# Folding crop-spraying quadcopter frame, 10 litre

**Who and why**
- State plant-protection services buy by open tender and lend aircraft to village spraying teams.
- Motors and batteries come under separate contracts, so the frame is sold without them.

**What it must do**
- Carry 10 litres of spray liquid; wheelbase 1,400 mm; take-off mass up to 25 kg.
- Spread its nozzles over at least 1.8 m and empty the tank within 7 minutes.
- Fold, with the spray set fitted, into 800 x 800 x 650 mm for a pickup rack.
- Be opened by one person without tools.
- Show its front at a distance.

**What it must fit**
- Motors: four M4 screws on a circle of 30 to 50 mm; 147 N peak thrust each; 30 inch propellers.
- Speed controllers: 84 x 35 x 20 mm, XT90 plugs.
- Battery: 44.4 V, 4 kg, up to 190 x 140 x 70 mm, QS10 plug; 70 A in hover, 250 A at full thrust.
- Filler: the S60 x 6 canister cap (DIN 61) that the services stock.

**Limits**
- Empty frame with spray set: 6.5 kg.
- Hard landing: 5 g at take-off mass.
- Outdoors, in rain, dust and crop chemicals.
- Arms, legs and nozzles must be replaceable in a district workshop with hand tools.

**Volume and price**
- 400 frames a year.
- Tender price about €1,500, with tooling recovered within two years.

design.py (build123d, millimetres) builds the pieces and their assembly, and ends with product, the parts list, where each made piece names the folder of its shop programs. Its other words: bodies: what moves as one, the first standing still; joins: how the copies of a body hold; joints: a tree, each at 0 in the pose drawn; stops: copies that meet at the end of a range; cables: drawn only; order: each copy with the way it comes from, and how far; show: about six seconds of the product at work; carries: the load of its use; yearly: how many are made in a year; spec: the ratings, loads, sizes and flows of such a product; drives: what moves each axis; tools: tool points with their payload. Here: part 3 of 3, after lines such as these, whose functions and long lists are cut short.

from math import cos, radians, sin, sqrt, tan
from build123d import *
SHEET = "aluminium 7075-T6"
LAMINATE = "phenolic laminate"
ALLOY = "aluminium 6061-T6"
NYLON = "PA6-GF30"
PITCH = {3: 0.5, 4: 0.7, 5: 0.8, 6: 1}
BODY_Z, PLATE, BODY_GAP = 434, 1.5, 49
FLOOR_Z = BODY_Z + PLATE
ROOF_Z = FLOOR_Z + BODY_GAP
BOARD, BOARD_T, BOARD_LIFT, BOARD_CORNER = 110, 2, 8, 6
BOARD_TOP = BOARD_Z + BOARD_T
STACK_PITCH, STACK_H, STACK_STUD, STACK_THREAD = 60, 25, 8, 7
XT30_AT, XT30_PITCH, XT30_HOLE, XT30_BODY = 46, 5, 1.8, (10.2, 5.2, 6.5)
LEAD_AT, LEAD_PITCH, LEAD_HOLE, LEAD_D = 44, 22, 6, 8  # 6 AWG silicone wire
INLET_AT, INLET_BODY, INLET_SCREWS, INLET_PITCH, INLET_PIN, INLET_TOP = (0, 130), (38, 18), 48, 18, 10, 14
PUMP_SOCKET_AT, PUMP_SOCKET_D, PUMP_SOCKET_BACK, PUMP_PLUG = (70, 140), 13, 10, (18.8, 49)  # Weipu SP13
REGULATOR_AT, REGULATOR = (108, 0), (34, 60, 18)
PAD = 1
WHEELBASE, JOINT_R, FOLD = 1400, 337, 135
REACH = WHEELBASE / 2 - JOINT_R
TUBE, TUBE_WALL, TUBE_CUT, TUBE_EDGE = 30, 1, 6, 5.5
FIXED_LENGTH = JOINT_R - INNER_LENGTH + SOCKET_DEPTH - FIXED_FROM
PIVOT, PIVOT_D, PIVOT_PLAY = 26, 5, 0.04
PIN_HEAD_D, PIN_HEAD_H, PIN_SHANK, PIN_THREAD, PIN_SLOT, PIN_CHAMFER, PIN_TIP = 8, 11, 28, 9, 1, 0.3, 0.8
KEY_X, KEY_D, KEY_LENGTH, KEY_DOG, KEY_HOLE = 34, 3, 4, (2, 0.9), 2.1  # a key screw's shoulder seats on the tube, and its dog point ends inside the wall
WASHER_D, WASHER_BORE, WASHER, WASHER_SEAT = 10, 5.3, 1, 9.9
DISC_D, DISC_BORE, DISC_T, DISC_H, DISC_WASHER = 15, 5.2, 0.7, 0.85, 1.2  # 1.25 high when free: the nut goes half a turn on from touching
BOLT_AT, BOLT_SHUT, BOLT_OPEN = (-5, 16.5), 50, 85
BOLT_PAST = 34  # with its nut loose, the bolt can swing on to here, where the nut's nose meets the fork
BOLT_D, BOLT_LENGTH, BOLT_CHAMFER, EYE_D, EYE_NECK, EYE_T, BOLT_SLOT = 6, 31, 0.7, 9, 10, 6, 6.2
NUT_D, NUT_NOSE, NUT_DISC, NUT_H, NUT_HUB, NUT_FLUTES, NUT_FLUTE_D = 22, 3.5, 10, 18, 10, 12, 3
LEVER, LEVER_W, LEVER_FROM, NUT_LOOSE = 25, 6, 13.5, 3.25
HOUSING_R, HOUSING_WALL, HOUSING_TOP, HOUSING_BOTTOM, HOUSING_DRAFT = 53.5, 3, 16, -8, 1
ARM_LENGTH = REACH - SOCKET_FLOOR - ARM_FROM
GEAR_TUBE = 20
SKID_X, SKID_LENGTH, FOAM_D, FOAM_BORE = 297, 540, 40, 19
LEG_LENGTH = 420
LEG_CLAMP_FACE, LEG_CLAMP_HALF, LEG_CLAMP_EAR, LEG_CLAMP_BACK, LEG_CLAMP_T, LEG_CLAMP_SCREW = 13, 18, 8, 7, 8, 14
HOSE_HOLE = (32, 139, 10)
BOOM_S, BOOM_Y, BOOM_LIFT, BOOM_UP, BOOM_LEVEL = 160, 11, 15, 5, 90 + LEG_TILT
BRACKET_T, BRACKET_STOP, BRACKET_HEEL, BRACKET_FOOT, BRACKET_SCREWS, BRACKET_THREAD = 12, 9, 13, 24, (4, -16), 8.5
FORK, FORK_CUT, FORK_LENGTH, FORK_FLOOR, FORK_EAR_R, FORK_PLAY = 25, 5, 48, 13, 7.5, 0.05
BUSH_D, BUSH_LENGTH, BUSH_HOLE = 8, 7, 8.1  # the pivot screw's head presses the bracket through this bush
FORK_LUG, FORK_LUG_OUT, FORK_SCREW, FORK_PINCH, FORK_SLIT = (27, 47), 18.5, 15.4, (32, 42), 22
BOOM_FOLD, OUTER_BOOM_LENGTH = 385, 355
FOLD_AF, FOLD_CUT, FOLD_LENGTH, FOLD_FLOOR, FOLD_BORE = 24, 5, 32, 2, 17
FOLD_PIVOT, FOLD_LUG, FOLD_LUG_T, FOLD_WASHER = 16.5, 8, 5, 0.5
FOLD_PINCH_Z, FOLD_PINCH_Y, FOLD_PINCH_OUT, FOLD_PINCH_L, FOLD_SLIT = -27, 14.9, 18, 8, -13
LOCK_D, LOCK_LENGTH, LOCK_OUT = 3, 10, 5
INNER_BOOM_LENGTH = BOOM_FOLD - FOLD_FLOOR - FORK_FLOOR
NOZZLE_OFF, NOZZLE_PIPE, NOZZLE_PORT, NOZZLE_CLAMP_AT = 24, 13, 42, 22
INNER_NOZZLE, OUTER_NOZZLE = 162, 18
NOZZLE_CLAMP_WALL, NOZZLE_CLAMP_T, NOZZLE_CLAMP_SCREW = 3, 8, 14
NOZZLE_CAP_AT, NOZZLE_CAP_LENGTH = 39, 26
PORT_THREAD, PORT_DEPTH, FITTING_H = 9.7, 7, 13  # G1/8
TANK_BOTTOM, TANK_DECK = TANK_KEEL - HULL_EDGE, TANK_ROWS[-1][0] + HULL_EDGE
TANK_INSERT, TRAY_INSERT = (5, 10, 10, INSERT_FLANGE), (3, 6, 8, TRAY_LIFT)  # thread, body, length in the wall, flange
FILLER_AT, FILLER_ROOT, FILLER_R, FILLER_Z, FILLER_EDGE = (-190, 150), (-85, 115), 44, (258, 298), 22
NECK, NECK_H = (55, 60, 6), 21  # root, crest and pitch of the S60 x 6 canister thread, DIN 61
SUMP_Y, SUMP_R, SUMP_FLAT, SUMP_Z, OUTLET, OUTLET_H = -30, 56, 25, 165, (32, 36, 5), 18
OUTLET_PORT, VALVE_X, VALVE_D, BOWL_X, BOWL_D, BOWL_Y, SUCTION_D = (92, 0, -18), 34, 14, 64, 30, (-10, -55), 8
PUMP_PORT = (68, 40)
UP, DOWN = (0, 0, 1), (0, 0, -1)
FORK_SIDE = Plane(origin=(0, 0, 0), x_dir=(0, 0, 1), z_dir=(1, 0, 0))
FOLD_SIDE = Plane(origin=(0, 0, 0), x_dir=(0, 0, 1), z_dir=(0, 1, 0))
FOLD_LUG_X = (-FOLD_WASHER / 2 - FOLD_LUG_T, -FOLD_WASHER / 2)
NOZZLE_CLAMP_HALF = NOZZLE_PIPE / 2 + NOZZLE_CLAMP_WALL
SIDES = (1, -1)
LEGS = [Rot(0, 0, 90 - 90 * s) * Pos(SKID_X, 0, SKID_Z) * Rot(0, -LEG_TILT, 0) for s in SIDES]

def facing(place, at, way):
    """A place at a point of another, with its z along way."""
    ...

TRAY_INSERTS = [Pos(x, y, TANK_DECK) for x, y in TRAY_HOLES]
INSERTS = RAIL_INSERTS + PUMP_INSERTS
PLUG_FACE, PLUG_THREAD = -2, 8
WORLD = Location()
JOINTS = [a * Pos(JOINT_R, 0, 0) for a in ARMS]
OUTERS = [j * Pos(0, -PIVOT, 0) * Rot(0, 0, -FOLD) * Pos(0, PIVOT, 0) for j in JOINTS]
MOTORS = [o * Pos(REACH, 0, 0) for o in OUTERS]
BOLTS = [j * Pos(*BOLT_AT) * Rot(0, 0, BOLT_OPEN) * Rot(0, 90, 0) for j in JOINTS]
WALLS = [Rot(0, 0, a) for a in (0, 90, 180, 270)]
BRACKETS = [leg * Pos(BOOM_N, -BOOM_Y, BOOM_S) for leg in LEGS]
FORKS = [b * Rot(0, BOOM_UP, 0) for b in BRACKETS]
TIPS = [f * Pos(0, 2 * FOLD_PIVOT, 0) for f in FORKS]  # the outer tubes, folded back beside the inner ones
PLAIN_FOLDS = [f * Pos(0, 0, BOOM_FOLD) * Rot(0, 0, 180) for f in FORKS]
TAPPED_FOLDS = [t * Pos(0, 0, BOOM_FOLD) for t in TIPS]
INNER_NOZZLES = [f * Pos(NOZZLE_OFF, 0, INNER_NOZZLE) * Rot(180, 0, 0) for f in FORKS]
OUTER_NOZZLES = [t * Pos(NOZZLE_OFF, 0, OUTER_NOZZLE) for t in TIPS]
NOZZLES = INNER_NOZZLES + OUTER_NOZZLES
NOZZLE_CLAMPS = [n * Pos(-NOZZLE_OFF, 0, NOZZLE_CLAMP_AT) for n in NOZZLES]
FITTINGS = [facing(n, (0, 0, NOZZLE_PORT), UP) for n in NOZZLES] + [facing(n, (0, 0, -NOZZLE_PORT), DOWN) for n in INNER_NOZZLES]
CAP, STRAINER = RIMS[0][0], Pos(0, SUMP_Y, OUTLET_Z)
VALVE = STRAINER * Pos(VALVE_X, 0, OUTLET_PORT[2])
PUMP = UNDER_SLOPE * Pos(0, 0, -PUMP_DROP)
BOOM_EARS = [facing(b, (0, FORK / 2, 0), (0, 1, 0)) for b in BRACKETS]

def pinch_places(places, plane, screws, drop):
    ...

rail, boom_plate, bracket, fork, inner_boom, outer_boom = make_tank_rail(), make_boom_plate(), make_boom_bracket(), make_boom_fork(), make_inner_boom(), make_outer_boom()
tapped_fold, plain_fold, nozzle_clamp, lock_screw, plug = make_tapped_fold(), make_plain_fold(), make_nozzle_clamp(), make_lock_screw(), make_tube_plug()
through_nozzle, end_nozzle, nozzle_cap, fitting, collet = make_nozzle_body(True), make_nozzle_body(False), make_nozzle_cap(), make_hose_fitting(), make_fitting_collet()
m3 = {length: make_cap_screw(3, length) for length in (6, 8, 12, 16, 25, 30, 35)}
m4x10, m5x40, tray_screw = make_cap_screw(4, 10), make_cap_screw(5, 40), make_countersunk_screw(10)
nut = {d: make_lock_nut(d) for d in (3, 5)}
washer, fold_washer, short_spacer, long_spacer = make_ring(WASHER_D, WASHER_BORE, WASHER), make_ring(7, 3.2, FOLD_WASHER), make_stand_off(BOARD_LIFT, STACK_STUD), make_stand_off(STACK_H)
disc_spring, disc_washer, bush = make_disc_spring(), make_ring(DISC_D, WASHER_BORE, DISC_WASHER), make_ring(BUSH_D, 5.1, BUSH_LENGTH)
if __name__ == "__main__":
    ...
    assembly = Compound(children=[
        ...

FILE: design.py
        *[facing(b, (0, -BRACKET_T / 2, 0), (0, -1, 0)) * bush for b in BRACKETS],  # Boom pivot bush
        *[facing(b, (0, -BRACKET_T / 2 - BUSH_LENGTH, 0), (0, -1, 0)) * m5x40 for b in BRACKETS],  # Boom pivot screw
        *[e * Pos(0, 0, WASHER + DISC_WASHER + DISC_H) * nut[5] for e in BOOM_EARS],  # Boom pivot nut
        *[p * m3[12] for p in pinch_places(FORKS, FORK_SIDE, FORK_PINCH, FORK_SCREW)],  # Fork pinch screw
        *[f * Pos(0, 0, FORK_FLOOR) * inner_boom for f in FORKS],  # Inner boom
        *[t * Pos(0, 0, BOOM_FOLD - FOLD_FLOOR - OUTER_BOOM_LENGTH) * outer_boom for t in TIPS],  # Outer boom
        *[f * tapped_fold for f in TAPPED_FOLDS],  # Tapped fold
        *[f * plain_fold for f in PLAIN_FOLDS],  # Plain fold
        *[p * m3[12] for p in pinch_places(PLAIN_FOLDS + TAPPED_FOLDS, FOLD_SIDE, (FOLD_PINCH_Z,), FOLD_PINCH_Y)],  # Fold pinch screw
        *[facing(f, (-FOLD_WASHER / 2, -FOLD_PIVOT, 0), (1, 0, 0)) * fold_washer for f in PLAIN_FOLDS],  # Fold washer
        *[facing(f, (FOLD_LUG_X[0], -FOLD_PIVOT, 0), (-1, 0, 0)) * m3[16] for f in PLAIN_FOLDS],  # Fold screw
        *[facing(f, (FOLD_LUG_X[0], -FOLD_PIVOT, 0), (-1, 0, 0)) * nut[3] for f in TAPPED_FOLDS],  # Fold nut
        *[facing(f, (FOLD_LUG_X[0] - LOCK_OUT, FOLD_PIVOT, 0), (-1, 0, 0)) * lock_screw for f in TAPPED_FOLDS],  # Lock screw
        *[c * nozzle_clamp for c in NOZZLE_CLAMPS],  # Nozzle clamp
        *[facing(c, (NOZZLE_CLAMP_SCREW, -NOZZLE_CLAMP_HALF, 0), (0, -1, 0)) * m3[16] for c in NOZZLE_CLAMPS],  # Nozzle screw
        *[n * through_nozzle for n in INNER_NOZZLES],  # Through nozzle
        *[n * end_nozzle for n in OUTER_NOZZLES],  # End nozzle
        *[n * Pos(NOZZLE_CAP_AT, 0, 0) * Rot(0, 90, 0) * nozzle_cap for n in NOZZLES],  # Nozzle cap
        *[f * fitting for f in FITTINGS],  # Hose fitting
        *[f * collet for f in FITTINGS],  # Fitting collet
    ])


# ---------------------------------------------------------------- the product

def point(place, x=0, y=0, z=0):
    return [round(v, 3) for v in (place * Pos(x, y, z)).position]


def way(place, x=0, y=0, z=0):
    return [round(v, 5) for v in (place * Pos(x, y, z)).position - place.position]


def share(name, k, count=1):
    """The copies of a piece that belong to the k-th arm, leg or side."""
    return [f"{name}-{k * count + i + 1}" for i in range(count)]


def every(name, count):
    return share(name, 0, count)


def one(name, k):
    return f"{name}-{k + 1}"


def tinted(name, k):
    return one(("Red " if k < 2 else "Black ") + name, k % 2)


def put(copies, place=WORLD, source=UP, travel=40):
    return {"put": [copies] if isinstance(copies, str) else copies, "from": way(place, *source), "travel": travel}


def group(name, first, *steps):
    return {"group": name, "steps": [{"put": [first] if isinstance(first, str) else first}, *steps]}


def made(folder, material, finish, **more):
    return {"folder": folder, "material": material, "finish": finish, **more}


def thread(male, d, pitch, start, end):
    return {"male": male, "d": d, "pitch": pitch, "from": list(start), "to": list(end)}


def bought(name, material, finish, grams, **more):
    return {"bought": name, "material": material, "finish": finish, "grams": grams, **more}


def carbon_tube(shape, d, length, grams_a_metre):
    return bought(f"roll-wrapped 3K carbon-fibre tube, {shape} {d} x {d - 2 * TUBE_WALL:g}, cut to {length:g}", "carbon-fibre laminate", CARBON, round(grams_a_metre * length / 1000))


def insert_thread(d, body, length, flange):
    return [thread(False, d, PITCH[d], (0, 0, flange), (0, 0, 1 - length))]


def standard(name, *pieces, finish="black zinc steel"):
    return {piece: {"bought": name, "finish": finish} for piece in pieces}


X, Y, MINUS_X, MINUS_Y = (1, 0, 0), (0, 1, 0), (-1, 0, 0), (0, -1, 0)
CARBON, BLACK, RED, WHITE = "#26282c plastic", "#17181a plastic", "#f0323c plastic", "#eceef2 plastic"
ANODISED = {"Red": "#c41424 anodised aluminium", "Black": "#1b1c1f anodised aluminium"}
NOZZLE = "pressure nozzle with anti-drip valve, bayonet cap and 110-01 flat-fan tip"
FITTING = "push-in hose fitting 6 mm, G1/8"
PUMP_UNIT = "diaphragm pump with brushed DC motor 12 V 30 W, 3000 rpm, 2.5 L/min, 4 bar, with bypass valve and suppressor"
CAP_UNIT = "ribbed canister cap DIN 61, S60 x 6, with EPDM gasket and breather valve"
STRAINER_UNIT = "tank outlet strainer 50 mesh with shut-off valve, clear bowl, seal and 8 mm push-in port, thread 36 x 5"
STAINLESS = "stainless steel"
ports = [thread(False, PORT_THREAD, 0.907, (0, 0, s * NOZZLE_PORT), (0, 0, s * (NOZZLE_PORT - PORT_DEPTH - 1))) for s in (1, -1)]

pieces = {
    **{name: made(name.lower().replace(" ", "_"), SHEET, "#26282c anodised aluminium") for name in ("Bottom plate", "Top plate", "Motor plate", "Tank rail")},
    **{name: made(name.lower().replace(" ", "_"), LAMINATE, CARBON) for name in ("Side wall", "Controller tray", "Boom plate", "Battery tray")},
    "Fixed tube": carbon_tube("octagonal", TUBE, FIXED_LENGTH, 153),
    "Arm tube": carbon_tube("round", TUBE, ARM_LENGTH, 138),
    **{name: carbon_tube("round", GEAR_TUBE, length, 90)
       for name, length in (("Leg", LEG_LENGTH), ("Skid", SKID_LENGTH), ("Inner boom", INNER_BOOM_LENGTH), ("Outer boom", OUTER_BOOM_LENGTH))},
    **{name: made(name.lower().replace(" ", "_"), ALLOY, ANODISED["Black"]) for name in (
        "Wall post", "Spacer", "Tube clamp", "Leg brace", "Leg socket", "Leg clamp", "Rail clamp", "Boom bracket", "Boom fork", "Tapped fold", "Plain fold", "Nozzle clamp")},
    **{f"{colour} {name}": made(name.replace(" ", "_"), ALLOY, finish) for colour, finish in ANODISED.items() for name in ("root block", "inner hinge", "outer hinge")},
    **{f"{colour} swing bolt": made("swing_bolt", "aluminium 7075-T6", finish, threads=[thread(True, BOLT_D, PITCH[6], (0, 0, EYE_NECK + 2), (0, 0, BOLT_LENGTH))]) for colour, finish in ANODISED.items()},
    **{f"{colour} clamp nut": made("clamp_nut", ALLOY, finish, threads=[thread(False, BOLT_D, PITCH[6], (0, 0, 0), (0, 0, NUT_H))]) for colour, finish in ANODISED.items()},
    "Hinge pin": made("hinge_pin", "stainless steel 420", STAINLESS, threads=[thread(True, PIVOT_D, PITCH[PIVOT_D], (0, 0, -PIN_SHANK - PIN_THREAD), (0, 0, -PIN_SHANK))]),
    "Red motor housing": made("motor_housing", NYLON, RED),
    "Black motor housing": made("motor_housing", NYLON, BLACK),
    "Motor cover": made("motor_cover", NYLON, BLACK),
    "Tee half": made("tee_half", NYLON, BLACK),
    "Canopy": made("canopy", "ASA", BLACK),
    "Canopy gasket": made("canopy_gasket", "foam", "black foam"),
    "Skid sleeve": made("skid_sleeve", "foam", "#2c2f35 foam"),
    "Distribution board": made("distribution_board", "FR4", "green plastic"),
    "Tank": made("tank", "HDPE", WHITE),  # a UV-stabilised grade
    # Screws in tapped aluminium or in the tank's inserts go in with medium thread locker; key, canopy, inlet and lock screws have a nylon patch.
    # Those above the spray are plated black zinc-nickel; those in it, or in carbon, are stainless A2.
    **standard("ISO4762 M3x6", "Post screw", "Inlet screw", "Stack screw"),
    **standard("ISO4762 M3x8", "Spacer screw", "Root screw", "Socket screw", "Clamp foot screw"),
    **standard("ISO4762 M3x12", "Root pinch screw", "Inner pinch screw", "Outer pinch screw"),
    **standard("ISO4762 M3x25", "Clamp screw", "Motor plate screw"),
    **standard("ISO7380 M3x8", "Wall screw", "Canopy screw"),
    **standard("ISO4762 M3x12", "Fork pinch screw", "Fold pinch screw", finish=STAINLESS),
    **standard("ISO4762 M3x16", "Housing screw", "Tee screw", "Fold screw", "Nozzle screw", finish=STAINLESS),
    **standard("ISO4762 M3x25", "Boom plate screw", finish=STAINLESS),
    **standard("ISO4762 M3x30", "Rail screw", finish=STAINLESS),
    **standard("ISO4762 M3x35", "Skid screw", "Socket pinch screw", finish=STAINLESS),
    **standard("ISO4762 M4x10", "Bracket screw", finish=STAINLESS),
    **standard("ISO4762 M5x40", "Boom pivot screw", finish=STAINLESS),
    **standard("ISO7380 M5x12", "Tank screw", finish=STAINLESS),
    **standard("ISO7380 M5x16", "Pump screw", finish=STAINLESS),
    **standard("ISO10642 M3x10", "Tray screw", finish=STAINLESS),
    **standard("ISO10511 M3", "Housing nut", "Tee nut", "Skid nut", "Socket nut", "Fold nut", finish=STAINLESS),
    **standard("ISO7040 M5", "Hinge nut", "Boom pivot nut", finish=STAINLESS),
    **standard("NYLON M5", "Hinge washer", "Boom washer", finish=BLACK),
    **standard("NYLON M3", "Fold washer", finish=BLACK),
    **standard("ISO2338 4x28", "Bolt dowel", finish=STAINLESS),
    **standard("CLINCH M3", "Press nut", finish=STAINLESS),
    "Key screw": bought("dog-point set screw ISO 4028 M3x4", "stainless steel 304", "black stainless steel", 0.1, threads=[thread(True, KEY_D, PITCH[KEY_D], (0, 0, 0), (0, 0, KEY_LENGTH - KEY_DOG[1]))]),
    "Disc spring": bought("disc spring 15 x 5.2 x 0.7, free height 1.25, 800 N at 0.85", "stainless spring steel 301", STAINLESS, 0.9),
    "Spring seat washer": bought("large washer ISO 7093 M5", "stainless steel 304", STAINLESS, 1.5),
    "Boom pivot bush": bought("plain bronze bush 5 x 8 x 7", "phosphor bronze", "bronze", 1.8),
    "Locking pellet": bought("nylon thread-locking pellet 2.1 x 5.6", "PA6", WHITE, 0.02),
    "Lock screw": bought("knurled thumb screw DIN 464 M3x10", "stainless steel 303", STAINLESS, 4, threads=[thread(True, LOCK_D, PITCH[LOCK_D], (0, 0, 0), (0, 0, -LOCK_LENGTH))]),
    "Tank insert": bought("knurled closed-end heat-set insert M5 with flange", "stainless steel 303", STAINLESS, 5.5, threads=insert_thread(*TANK_INSERT)),
    "Tray insert": bought("knurled closed-end heat-set insert M3 with flange", "stainless steel 303", STAINLESS, 2.3, threads=insert_thread(*TRAY_INSERT)),
    "Board spacer": bought("nylon stand-off M3 x 8, male and female", "PA6", WHITE, 0.3,
                           threads=[thread(False, 3, PITCH[3], (0, 0, 0), (0, 0, STACK_THREAD - 1)), thread(True, 3, PITCH[3], (0, 0, BOARD_LIFT + STACK_STUD), (0, 0, BOARD_LIFT))]),
    "Tray spacer": bought("nylon stand-off M3 x 25, female", "PA6", WHITE, 0.7, threads=[thread(False, 3, PITCH[3], (0, 0, z), (0, 0, to)) for z, to in ((0, STACK_THREAD), (STACK_H, STACK_H - STACK_THREAD))]),
    "Skid plug": bought("soft tube plug 20 with a wide head", "TPE", BLACK, 3),
    "Hose grommet": bought("rubber grommet 10 x 6.5 for a 3 mm panel", "rubber EPDM", "black rubber", 0.5),
    "Pump socket": bought("keyed panel socket Weipu SP1312/S2, 2 poles, 13 A, IP68", "PA6", BLACK, 4,
                          threads=[thread(True, PUMP_SOCKET_D, 1, (0, 0, z), (0, 0, to)) for z, to in ((PUMP_SOCKET_BACK, 0), (PLUG_FACE - PLUG_THREAD, PLUG_FACE))]),
    "Pump socket nut": bought("back nut M13x1", "PA6", BLACK, 0.6, threads=[thread(False, PUMP_SOCKET_D, 1, (0, 0, 0), (0, 0, 4))]),
    "Pump plug": bought("keyed cable plug with gland Weipu SP1310/P2, 2 poles, 13 A, IP68", "PA6", BLACK, 9, threads=[thread(False, PUMP_SOCKET_D, 1, (0, 0, 0), (0, 0, -PLUG_THREAD - 1))]),
    "Adhesive pad": bought("double-sided foam pad 20 x 20 x 1", "foam", "grey foam", 0.2),
    "Battery inlet": bought("battery plug QS10 with 10 mm contacts, a panel flange and brass M3 inserts, 180 A lasting, 400 A peak", "PA6", BLACK, 42, threads=[thread(False, 3, PITCH[3], (s * INLET_SCREWS / 2, 0, 0), (s * INLET_SCREWS / 2, 0, 4.5)) for s in (1, -1)]),
    "Arm power socket": bought("power socket AMASS XT90-F, 90 A", "PA6", "yellow plastic", 7),

    "Auxiliary socket": bought("power socket AMASS XT30UPB-F, 30 A", "PA6", "yellow plastic", 1),
    "Auxiliary plug": bought("power plug AMASS XT30U-M, 30 A", "PA6", "yellow plastic", 1),
    "Pump regulator": bought("DC-DC power module with switch input, 60 V in, 12 V 5 A out", ALLOY, "aluminium", 65),
    "Pump": bought(PUMP_UNIT, "PP", BLACK, 380),
    "Pump rotor": bought(PUMP_UNIT, "steel C45", "steel", 170),
    "Pump foot": bought("rubber mounting grommet 14 x 7 x 8", "rubber EPDM", "black rubber", 0.9),
    "Foot sleeve": bought("flanged grommet sleeve 7 x 5.3 x 8", "stainless steel 304", "stainless steel", 2),
    "Hose tee": bought("push-in stem tee 8 to 2 x 6 mm", "PBT-GF30", BLACK, 9),
    "Strainer": bought(STRAINER_UNIT, "PP", BLACK, 30),
    "Strainer valve": bought(STRAINER_UNIT, "PP", RED, 4),
    "Strainer bowl": bought(STRAINER_UNIT, "copolyester", "clear", 14),
    "Filler cap": bought(CAP_UNIT, "HDPE", WHITE, 22),
    "Cap seal": bought(CAP_UNIT, "rubber EPDM", "black rubber", 2),
    "Cap vent": bought(CAP_UNIT, "silicone", WHITE, 0.5),
    "Through nozzle": bought(NOZZLE, "acetal (POM)", BLACK, 36, threads=ports),
    "End nozzle": bought(NOZZLE, "acetal (POM)", BLACK, 33, threads=ports[:1]),
    "Nozzle cap": bought(NOZZLE, "acetal (POM)", "#1fc08a plastic", 10),
    "Hose fitting": bought(FITTING, "brass C360", "brass", 10, threads=[thread(True, PORT_THREAD, 0.907, (0, 0, 0), (0, 0, -PORT_DEPTH))]),
    "Fitting collet": bought(FITTING, "acetal (POM)", "#2f6fe0 plastic", 0.6),
}

bodies, joints, stops, joins = {"frame": ["Bottom plate-1"]}, [], [], []
order = [
    {"put": ["Bottom plate-1"]},
    put(every("Leg socket", 4), source=DOWN), put(every("Leg brace", 2)), put(every("Socket screw", 16)),
    put(every("Spacer", 8)), put(share("Spacer screw", 0, 8), source=DOWN),
    put("Pump socket-1", source=DOWN), put("Pump socket nut-1"), put("Battery inlet-1"), put(every("Inlet screw", 2), source=DOWN),
    group("board", "Distribution board-1", put(every("Arm power socket", 4) + every("Auxiliary socket", 2))),
    put(every("Board spacer", 4)), put(share("Stack screw", 0, 4), source=DOWN), put("@board"), put(every("Tray spacer", 4)), put("Controller tray-1"), put(share("Stack screw", 1, 4)),
    put("Adhesive pad-1"), put("Pump regulator-1"), put("Auxiliary plug-1"),
    put(every("Tube clamp", 8)), put(share("Clamp foot screw", 0, 16), source=DOWN),
    *(step for k, side in enumerate(WALLS) for step in (
        group(f"wall {k + 1}", one("Side wall", k), put(share("Wall post", k, 2), side, MINUS_Y), put(share("Wall screw", k, 4), side, Y)), put(f"@wall {k + 1}", travel=60))),
    put(every("Post screw", 8), source=DOWN),
]
joins += [[nut, "Top plate-1", "press"] for nut in every("Press nut", 8)]
joins += [[socket, "Distribution board-1", "solder"] for socket in every("Arm power socket", 4) + every("Auxiliary socket", 2)]
joins += [["Auxiliary plug-1", "Auxiliary socket-1", "press"]]  # held by its sprung contacts
joins += [["Adhesive pad-1", "Pump regulator-1", "glue"], ["Adhesive pad-1", "Bottom plate-1", "glue"], ["Canopy gasket-1", "Canopy-1", "glue"]]
joins += [["Hose tee-1", "Pump-1", "press"]]  # a push-in collet grips the tee
joins += [[insert, "Tank-1", "press"] for insert in every("Tank insert", len(INSERTS)) + every("Tray insert", len(TRAY_INSERTS))]

# To keep that edge shut, with the rotor's torque, the bolt needs 700 N; 45 N on each of the nut's two levers give 850 N, with thread and nose dry.
# The nut's nose leaves its recess and the fork's tips only after three turns against the pellet. Levers and disc pass the sleeve by 3 and 4.5.
# All four arms are opened before their nuts are turned, since a folded arm's motor lies beside the next hinge. A parked nut's levers stand upright, clear of it.
# The nut's range is its working travel; it can also be run right off its bolt
outer_arms = []
for k, (joint, outer, bolt) in enumerate(zip(JOINTS, OUTERS, BOLTS)):
    root, inner, hinge, swing, knob, housing = (tinted(name, k) for name in ("root block", "inner hinge", "outer hinge", "swing bolt", "clamp nut", "motor housing"))
    fixed, long_tube, washers, keys = one("Fixed tube", k), one("Arm tube", k), share("Hinge washer", k, 2), share("Key screw", k, 2)
    arm, latch, lock = f"arm {k + 1}", f"swing bolt {k + 1}", f"clamp nut {k + 1}"
    bodies[arm] = [hinge, long_tube, housing, *keys, one("Motor plate", k), one("Motor cover", k),
                   *(c for name, count in (("Outer pinch screw", 2), ("Housing screw", 2), ("Housing nut", 2), ("Motor plate screw", 4)) for c in share(name, k, count))]
    bodies[latch], bodies[lock] = [swing, one("Locking pellet", k)], [knob]
    joints += [
        {"name": arm, "type": "hinge", "on": "frame", "moves": arm, "at": point(joint, 0, -PIVOT), "axis": UP, "range": [0, FOLD], "holds_by": [washers[1], hinge]},
        {"name": latch, "type": "hinge", "on": "frame", "moves": latch, "at": point(bolt), "axis": DOWN, "range": [0, BOLT_OPEN - BOLT_PAST], "after": {arm: FOLD}, "holds_by": "hand"},
        {"name": lock, "type": "screw", "on": latch, "moves": lock, "at": point(bolt), "axis": way(bolt, z=-1), "pitch": PITCH[6], "range": [0, 360 * NUT_LOOSE / PITCH[6]], "after": {arm: FOLD, f"arm {(k + 1) % 4 + 1}": FOLD, latch: BOLT_OPEN - BOLT_SHUT}},
    ]
    stops += [{"joint": arm, "at": at, "between": [hinge, inner]} for at in (0, FOLD)] + [{"joint": lock, "at": 360 * NUT_LOOSE / PITCH[6], "between": [knob, hinge]}]
    joins += [[fixed, holder, "clamp"] for holder in (root, inner, *share("Tube clamp", k, 2))]
    joins += [[long_tube, hinge, "clamp"], [long_tube, housing, "clamp"], [one("Bolt dowel", k), inner, "press"], [one("Locking pellet", k), swing, "press"], [washers[0], inner, "press"]]
    order += [
        group(f"fixed {arm}", inner, put(washers[0], source=DOWN), put(swing, bolt), put(one("Bolt dowel", k), source=DOWN), put(one("Locking pellet", k)), put(knob, bolt),
              put(fixed, joint, MINUS_X, 50), put(share("Inner pinch screw", k, 2), joint, Y), put(root, joint, MINUS_X, 100), put(share("Root pinch screw", k, 2), joint, Y)),
        put(f"@fixed {arm}", joint, X, 70),
    ]
    outer_arms += [
        group(f"outer {arm}", housing, put(one("Motor plate", k)), put(one("Motor cover", k), source=DOWN), put(share("Motor plate screw", k, 4), source=DOWN),
              put(long_tube, outer, MINUS_X, 60), put(hinge, outer, MINUS_X, 50), put(keys), put(share("Outer pinch screw", k, 2), outer, Y),
              put(share("Housing screw", k, 2), outer, Y), put(share("Housing nut", k, 2), outer, MINUS_Y)),
        put(f"@outer {arm}", joint, (1, -1, 0), 30), put(one("Hinge pin", k), travel=50),
        *(put(copy, source=DOWN) for copy in (washers[1], one("Spring seat washer", k), one("Disc spring", k), one("Hinge nut", k))),
    ]
order += [
    put(share("Root screw", 0, 8), source=DOWN),
    group("roof", "Top plate-1", put(every("Press nut", 8), source=DOWN)), put("@roof"),
    put(share("Root screw", 1, 8) + share("Spacer screw", 1, 8) + share("Clamp foot screw", 2, 8)), put(every("Clamp screw", 8)),
]

# Landing gear and booms. Its weight and its pivot's friction keep a boom on either stop, level or 15 degrees past upright.
# A lock nut sets the fold's friction. The lock screw's range is its working travel; it can also be taken right out
booms = []
for k, (side, gear, root, tip) in enumerate(zip(("right", "left"), LEGS, FORKS, TIPS)):
    legs, tees, clamps, skid_tube = share("Leg", k, 2), share("Tee half", k, 4), share("Leg clamp", k, 4), one("Skid", k)
    for i, leg_tube in enumerate(legs):
        joins += [[leg_tube, holder, "clamp"] for holder in (one("Leg socket", 2 * k + i), *tees[2 * i : 2 * i + 2], *clamps[2 * i : 2 * i + 2], one("Rail clamp", 2 * k + i))]
    joins += [[c, skid_tube, "press"] for c in share("Skid sleeve", k, 2) + share("Skid plug", k, 2)]
    order += [
        group(f"{side} gear", skid_tube, put(tees[1::2], gear, MINUS_X), put(legs, gear, X), put(tees[::2], gear, X),
              put(share("Tee screw", k, 4) + share("Skid screw", k, 2), gear, X), put(share("Tee nut", k, 4) + share("Skid nut", k, 2), gear, MINUS_X),
              *(put(one(name, 2 * k + i), gear, end, 200) for name in ("Skid sleeve", "Skid plug") for i, end in enumerate((Y, MINUS_Y))),
              *(put(pair, gear, UP, 320) for pair in (clamps[::2], clamps[1::2], share("Rail clamp", k, 2))),
              put(one("Boom plate", k), gear, X), put(share("Boom plate screw", k, 8), gear, X), put(one("Hose grommet", k), gear, X),
              put(one("Tank rail", k), gear, MINUS_X), put(share("Rail screw", k, 4), gear, X),
              put(one("Boom bracket", k), gear, X), put(share("Bracket screw", k, 2), gear, MINUS_X), put(one("Boom washer", 2 * k), gear, Y, 10)),
        put(f"@{side} gear", gear, DOWN, 50),
        *(put(share(name, 2 * k + i, 2), gear, (0, s * out, 0)) for i, s in enumerate(SIDES) for name, out in (("Socket pinch screw", 1), ("Socket nut", -1))),
    ]
    boom, end, lock = f"{side} boom", f"{side} boom tip", f"{side} boom lock"
    boom_fork, inner_tube, outer_tube, plain, tapped_half = (one(name, k) for name in ("Boom fork", "Inner boom", "Outer boom", "Plain fold", "Tapped fold"))
    fittings = [[one("Hose fitting", k + i), one("Fitting collet", k + i)] for i in (0, 2, 4)]
    bodies[boom] = [boom_fork, inner_tube, plain, *fittings[0], *fittings[2], *share("Fork pinch screw", k, 2),
                    *(one(name, k) for name in ("Fold pinch screw", "Fold screw", "Fold nut", "Fold washer", "Nozzle clamp", "Nozzle screw", "Through nozzle", "Nozzle cap"))]
    bodies[end] = [outer_tube, tapped_half, one("End nozzle", k), *fittings[1], *(one(name, k + 2) for name in ("Fold pinch screw", "Nozzle clamp", "Nozzle screw", "Nozzle cap"))]
    bodies[lock] = [one("Lock screw", k)]
    lowered = {f"arm {3 - 2 * k}": FOLD, boom: BOOM_LEVEL - BOOM_UP}
    joints += [
        {"name": boom, "type": "hinge", "on": "frame", "moves": boom, "at": point(root), "axis": way(root, y=1), "range": [0, BOOM_LEVEL - BOOM_UP], "after": {f"arm {3 - 2 * k}": FOLD}, "holds_by": [one("Boom washer", 2 * k + 1), boom_fork]},
        {"name": end, "type": "hinge", "on": boom, "moves": end, "at": point(root, 0, FOLD_PIVOT, BOOM_FOLD), "axis": way(root, x=1), "range": [0, 180], "after": lowered, "holds_by": [one("Fold washer", k), tapped_half]},
        {"name": lock, "type": "screw", "on": end, "moves": lock, "at": point(tip, 0, FOLD_PIVOT, BOOM_FOLD), "axis": way(tip, x=1), "pitch": PITCH[LOCK_D], "range": [0, 360 * LOCK_OUT / PITCH[LOCK_D]], "after": {**lowered, end: 180}},
    ]
    stops += [{"joint": boom, "at": at, "between": [boom_fork, one("Boom bracket", k)]} for at in (0, BOOM_LEVEL - BOOM_UP)] + [{"joint": end, "at": 180, "between": [tapped_half, plain]}]
    joins += [[inner_tube, holder, "clamp"] for holder in (boom_fork, plain, one("Nozzle clamp", k))] + [[outer_tube, holder, "clamp"] for holder in (tapped_half, one("Nozzle clamp", k + 2))]
    joins += [[one("Through nozzle", k), one("Nozzle clamp", k), "clamp"], [one("End nozzle", k), one("Nozzle clamp", k + 2), "clamp"], [one("Boom washer", 2 * k), one("Boom bracket", k), "press"]]
    booms += [
        group(f"{side} inner nozzle", one("Nozzle clamp", k), put([one("Through nozzle", k), one("Nozzle cap", k)], root, UP), put(fittings[0], root, DOWN), put(fittings[2], root, UP)),
        group(f"{side} outer nozzle", one("Nozzle clamp", k + 2), put([one("End nozzle", k), one("Nozzle cap", k + 2)], tip, DOWN), put(fittings[1], tip, UP)),
        group(end, outer_tube, put(f"@{side} outer nozzle", tip, DOWN), put(one("Nozzle screw", k + 2), tip, MINUS_Y), put(tapped_half, tip, UP), put(one("Fold pinch screw", k + 2), tip, MINUS_X), put(one("Lock screw", k), tip, MINUS_X)),
        group(boom, inner_tube, put(f"@{side} inner nozzle", root, UP, 280), put(one("Nozzle screw", k), root, Y), put(boom_fork, root, DOWN), put(share("Fork pinch screw", k, 2), root, Y),
              put(plain, root, UP), put(one("Fold pinch screw", k), root, X), put(one("Fold washer", k), root, MINUS_X), put(f"@{end}", root, Y), put(one("Fold screw", k), root, X), put(one("Fold nut", k), root, MINUS_X)),
        put(f"@{boom}", root, UP, 20), put(one("Boom pivot bush", k), root, MINUS_Y), put(one("Boom pivot screw", k), root, MINUS_Y, 50),
        *(put(copy, root, Y, 16) for copy in (one("Boom washer", 2 * k + 1), one("Spring seat washer", k + 4), one("Disc spring", k + 4), one("Boom pivot nut", k))),
    ]

# The strainer unscrews from the empty tank, once its hose is pulled.
bodies |= {"filler cap": ["Filler cap-1", "Cap seal-1", "Cap vent-1"], "strainer": ["Strainer-1", "Strainer bowl-1"], "outlet valve": ["Strainer valve-1"], "pump shaft": ["Pump rotor-1"]}
joints += [
    {"name": "filler cap", "type": "screw", "on": "frame", "moves": "filler cap", "at": point(CAP), "axis": UP, "pitch": NECK[2], "range": [0, 1080], "comes_out": True},
    {"name": "strainer", "type": "screw", "on": "frame", "moves": "strainer", "at": point(STRAINER), "axis": DOWN, "pitch": OUTLET[2], "range": [0, 1080], "comes_out": True},
    {"name": "outlet valve", "type": "hinge", "on": "strainer", "moves": "outlet valve", "at": point(VALVE), "axis": MINUS_Y, "range": [0, 90], "holds_by": ["Strainer valve-1", "Strainer-1"]},
    {"name": "pump shaft", "type": "hinge", "on": "frame", "moves": "pump shaft", "at": point(PUMP), "axis": X},
]
order += [
    group("pump", ["Pump-1", "Pump rotor-1"], put(every("Pump foot", 4), PUMP), put(every("Foot sleeve", 4), PUMP, DOWN), put("Hose tee-1", PUMP, Y)),
    group("tank", "Tank-1", *(put(one("Tank insert", i), place) for i, place in enumerate(INSERTS)), put(every("Tray insert", 6)), put("Battery tray-1"), put(every("Tray screw", 6)),
          {**put(["Strainer-1", "Strainer valve-1", "Strainer bowl-1"], source=DOWN, travel=OUTLET_H), "lead": OUTLET[2], "at": point(STRAINER)},
          put("@pump", PUMP, DOWN), put(every("Pump screw", 4), PUMP, DOWN)),
    put("@tank", source=DOWN, travel=400), *(put(share("Tank screw", k, 3), gear, X) for k, gear in enumerate(LEGS)), put("Pump plug-1", source=DOWN, travel=12),
    {**put(bodies["filler cap"], travel=NECK_H), "lead": NECK[2], "at": point(CAP)},
    *booms, *outer_arms,
    group("lid", "Canopy-1", put("Canopy gasket-1", source=DOWN)), put("@lid"), put(every("Canopy screw", 8)),
]


def lead(d, finish, *stations):
    return {"d": d, "finish": finish, "through": [["frame", list(at), list(heading)] for at, heading in stations]}


def station(body, place, at, heading):
    return [body, point(place, *at), way(place, *heading)]


# Supply:
#   44.4 V, 70 A in hover and 250 A at full thrust: the buyer's 12-cell pack, whose QS10-S socket holds the anti-spark resistor, through the inlet and two 6 AWG leads
#           to the distribution board, which is laid out for 250 A and varnished against spray. Four XT90 sockets take the buyer's speed controllers, 62.5 A each at most.
#           As on other such drones, this rail has no fuse or stop button: the pilot disarms by radio, and pulling the pack's plug isolates it.
#   12 V, 5 A: the pump regulator, from an XT30 socket with a 3 A fuse. It feeds the pump (2.5 A) by a two-core lead, which unplugs under the body.
#   The other XT30 socket, with its 3 A fuse, is for the buyer's flight controller, one of whose outputs plugs into the regulator's switch input.
PLUG_TOP = BOARD_TOP + 2 * XT30_BODY[2] + 9
REGULATOR_Z, LEAD_Z = FLOOR_Z + PAD + REGULATOR[2] / 2, ROOF_Z - LEAD_D / 2 - 2
cables = [
    *(lead(LEAD_D, colour, ((s * INLET_PITCH / 2, INLET_AT[1], FLOOR_Z + INLET_TOP), UP), ((s * 10, 100, LEAD_Z), MINUS_Y), ((s * 10, 76, LEAD_Z), MINUS_Y), ((s * LEAD_PITCH / 2, LEAD_AT, BOARD_TOP), DOWN))
      for s, colour in ((1, "red rubber"), (-1, "black rubber"))),
    *(lead(2.2, colour, ((XT30_AT, s * XT30_PITCH / 2, PLUG_TOP), UP), ((66, s * 3 - 12, 480), (1, -1, 0)), ((88, s * 3 - 46, 462), (1, -0.4, -0.6)), ((REGULATOR_AT[0] + s * 3, 2 - REGULATOR[1] / 2, REGULATOR_Z), Y))
      for s, colour in ((1, "red rubber"), (-1, "black rubber"))),
    lead(4, "black rubber", ((REGULATOR_AT[0] + 3, REGULATOR[1] / 2 - 2, REGULATOR_Z), Y), ((102, 62, 464), (-0.4, 1, 0.4)), ((78, 118, 468), (-0.4, 1, 0)), ((*PUMP_SOCKET_AT, BODY_Z + PUMP_SOCKET_BACK), DOWN)),
    lead(5, "black rubber", ((*PUMP_SOCKET_AT, BODY_Z + PLUG_FACE - PUMP_PLUG[1]), DOWN), ((70, 162, 351), (0, 1, -0.7)),
         ((68, 197, 295), (0, 0.05, -1)), ((48, 186, 215), (-0.4, -0.3, -1)), ((-10, 160, 170), (-1, -0.3, -0.2)), ((-54, 126, 168), MINUS_Y), (point(PUMP, -48), X)),
    # Hose: 8 mm from the strainer to the pump, 6 mm from the tee to each inner nozzle, and a loop round each boom's fold.
    # The four tips pass 1.8 L/min at 4 bar, and the hoses lose under 0.2 bar.
    lead(SUCTION_D, "clear", (point(STRAINER, *OUTLET_PORT), X), ((124, 2, 130), Y), (point(PUMP, PUMP_PORT[0], -PUMP_PORT[1]), way(PUMP, y=1))),
]
HOSE_END = NOZZLE_PORT + FITTING_H + 2
HOSE_LOOPS = {  # each is 510 long, and the opened boom takes 476
    "right": (((20, -8, 342), (0.1, 0.2, 1)), ((27, 27, 383), (0.1, 1, 0.1)), ((34, 19, 215), (-0.1, -0.3, -1))),
    "left": (((38, 19, 292), (0.8, 0.2, 1)), ((78, 92, 349), (-0.2, 1, 0)), ((56, 98, 259), (-0.2, 0.1, -1))),
}
for k, (side, gear, root, tip) in enumerate(zip(("right", "left"), LEGS, FORKS, TIPS)):
    s, boom, end = SIDES[k], f"{side} boom", f"{side} boom tip"
    tee = point(PUMP, PUMP_PORT[0] + s * 20, PUMP_PORT[1] + 14)
    under_tank = [["frame", [160, 105, 175], [0.2, -1, -0.6]], ["frame", [185, 0, 125], [0.5, -1, 0]]] if s > 0 else [["frame", [-40, 148, 195], [-1, -0.1, -0.1]], ["frame", [-150, 70, 145], [-1, -0.8, -0.3]]]
    through_plate = [station("frame", gear, (LEG_CLAMP_FACE + out, -HOSE_HOLE[0], HOSE_HOLE[1]), X) for out in (-2, 14)]
    cables += [
        {"d": 6, "finish": "clear", "through": [["frame", tee, (s, 0, 0)], *under_tank, *through_plate, station(boom, root, (34, -16, 20), (0, 0.2, 1)), station(boom, root, (NOZZLE_OFF, 0, INNER_NOZZLE - HOSE_END), UP)]},
        {"d": 6, "finish": "clear", "through": [station(boom, root, (NOZZLE_OFF, 0, INNER_NOZZLE + HOSE_END), UP), *(station(boom, root, *spot) for spot in HOSE_LOOPS[side][:-1]),
                                                station(end, tip, *HOSE_LOOPS[side][-1]), station(end, tip, (NOZZLE_OFF, 0, OUTER_NOZZLE + HOSE_END), DOWN)]},
    ]


def each(joint, value):
    return {f"{joint} {k + 1}": value for k in range(4)}


def both(joint, value):
    return {f"{side} {joint}": value for side in ("right", "left")}


product = {
    "name": "Folding crop-spraying quadcopter frame, 10 L, 1400 mm wheelbase",
    "yearly": 400,
    "pieces": pieces,
    "bodies": bodies,
    "joins": joins,
    "joints": joints,
    "stops": stops,
    "drives": [{"joint": "pump shaft", "by": ["Pump-1", "Pump rotor-1"], "rated": 0.06, "peak": 0.18, "speed": 18000}],
    "tools": [{"on": "Tank-1", "at": [0, 0, TANK_BOTTOM], "payload_kg": 10}],
    "carries": [{"on": ["Tank-1"], "newtons": 100}, {"on": ["Battery tray-1"], "newtons": 40}],
    "cables": cables,
    "order": order,
    "show": [
        {"move": each("arm", FOLD), "seconds": 1.6},
        {"move": each("swing bolt", BOLT_OPEN - BOLT_SHUT), "seconds": 0.5},
        {"move": each("clamp nut", 360 * NUT_LOOSE / PITCH[6]), "seconds": 0.5},
        {"move": both("boom", BOOM_LEVEL - BOOM_UP), "seconds": 1.1},
        {"move": both("boom tip", 180), "seconds": 1.1},
        {"move": both("boom lock", 360 * LOCK_OUT / PITCH[LOCK_D]), "seconds": 0.5},
        {"move": {"pump shaft": 3600}, "seconds": 1, "steady": True},
    ],
    "spec": {
        "grams": 6500, "size": [700, 700, 560], "volts": 44.4, "use": "outdoor",
        "loads": [
            {"on": "Motor plate-1", "newtons": 147, "way": UP, "at": point(MOTORS[0], z=HOUSING_TOP)},
            {"on": "Red inner hinge-1", "newtons": 147, "way": UP, "at": point(JOINTS[0], REACH)},
        ],
        "flows": [  # filler to outlet, and through one nozzle; the hoses and the pump join the two
            {"of": "water", "bar": 0.02, "in": [*FILLER_AT, FILLER_Z[1]], "out": point(STRAINER, OUTLET_PORT[0] - 3, 0, OUTLET_PORT[2]), "open": {"outlet valve": 0}, "shut": {"outlet valve": 90}, "bore": 6},
            {"of": "water", "bar": 4, "in": point(OUTER_NOZZLES[0], z=NOZZLE_PORT + FITTING_H), "out": point(OUTER_NOZZLES[0], NOZZLE_CAP_AT + NOZZLE_CAP_LENGTH - 2), "bore": 1},
        ],
    },
}
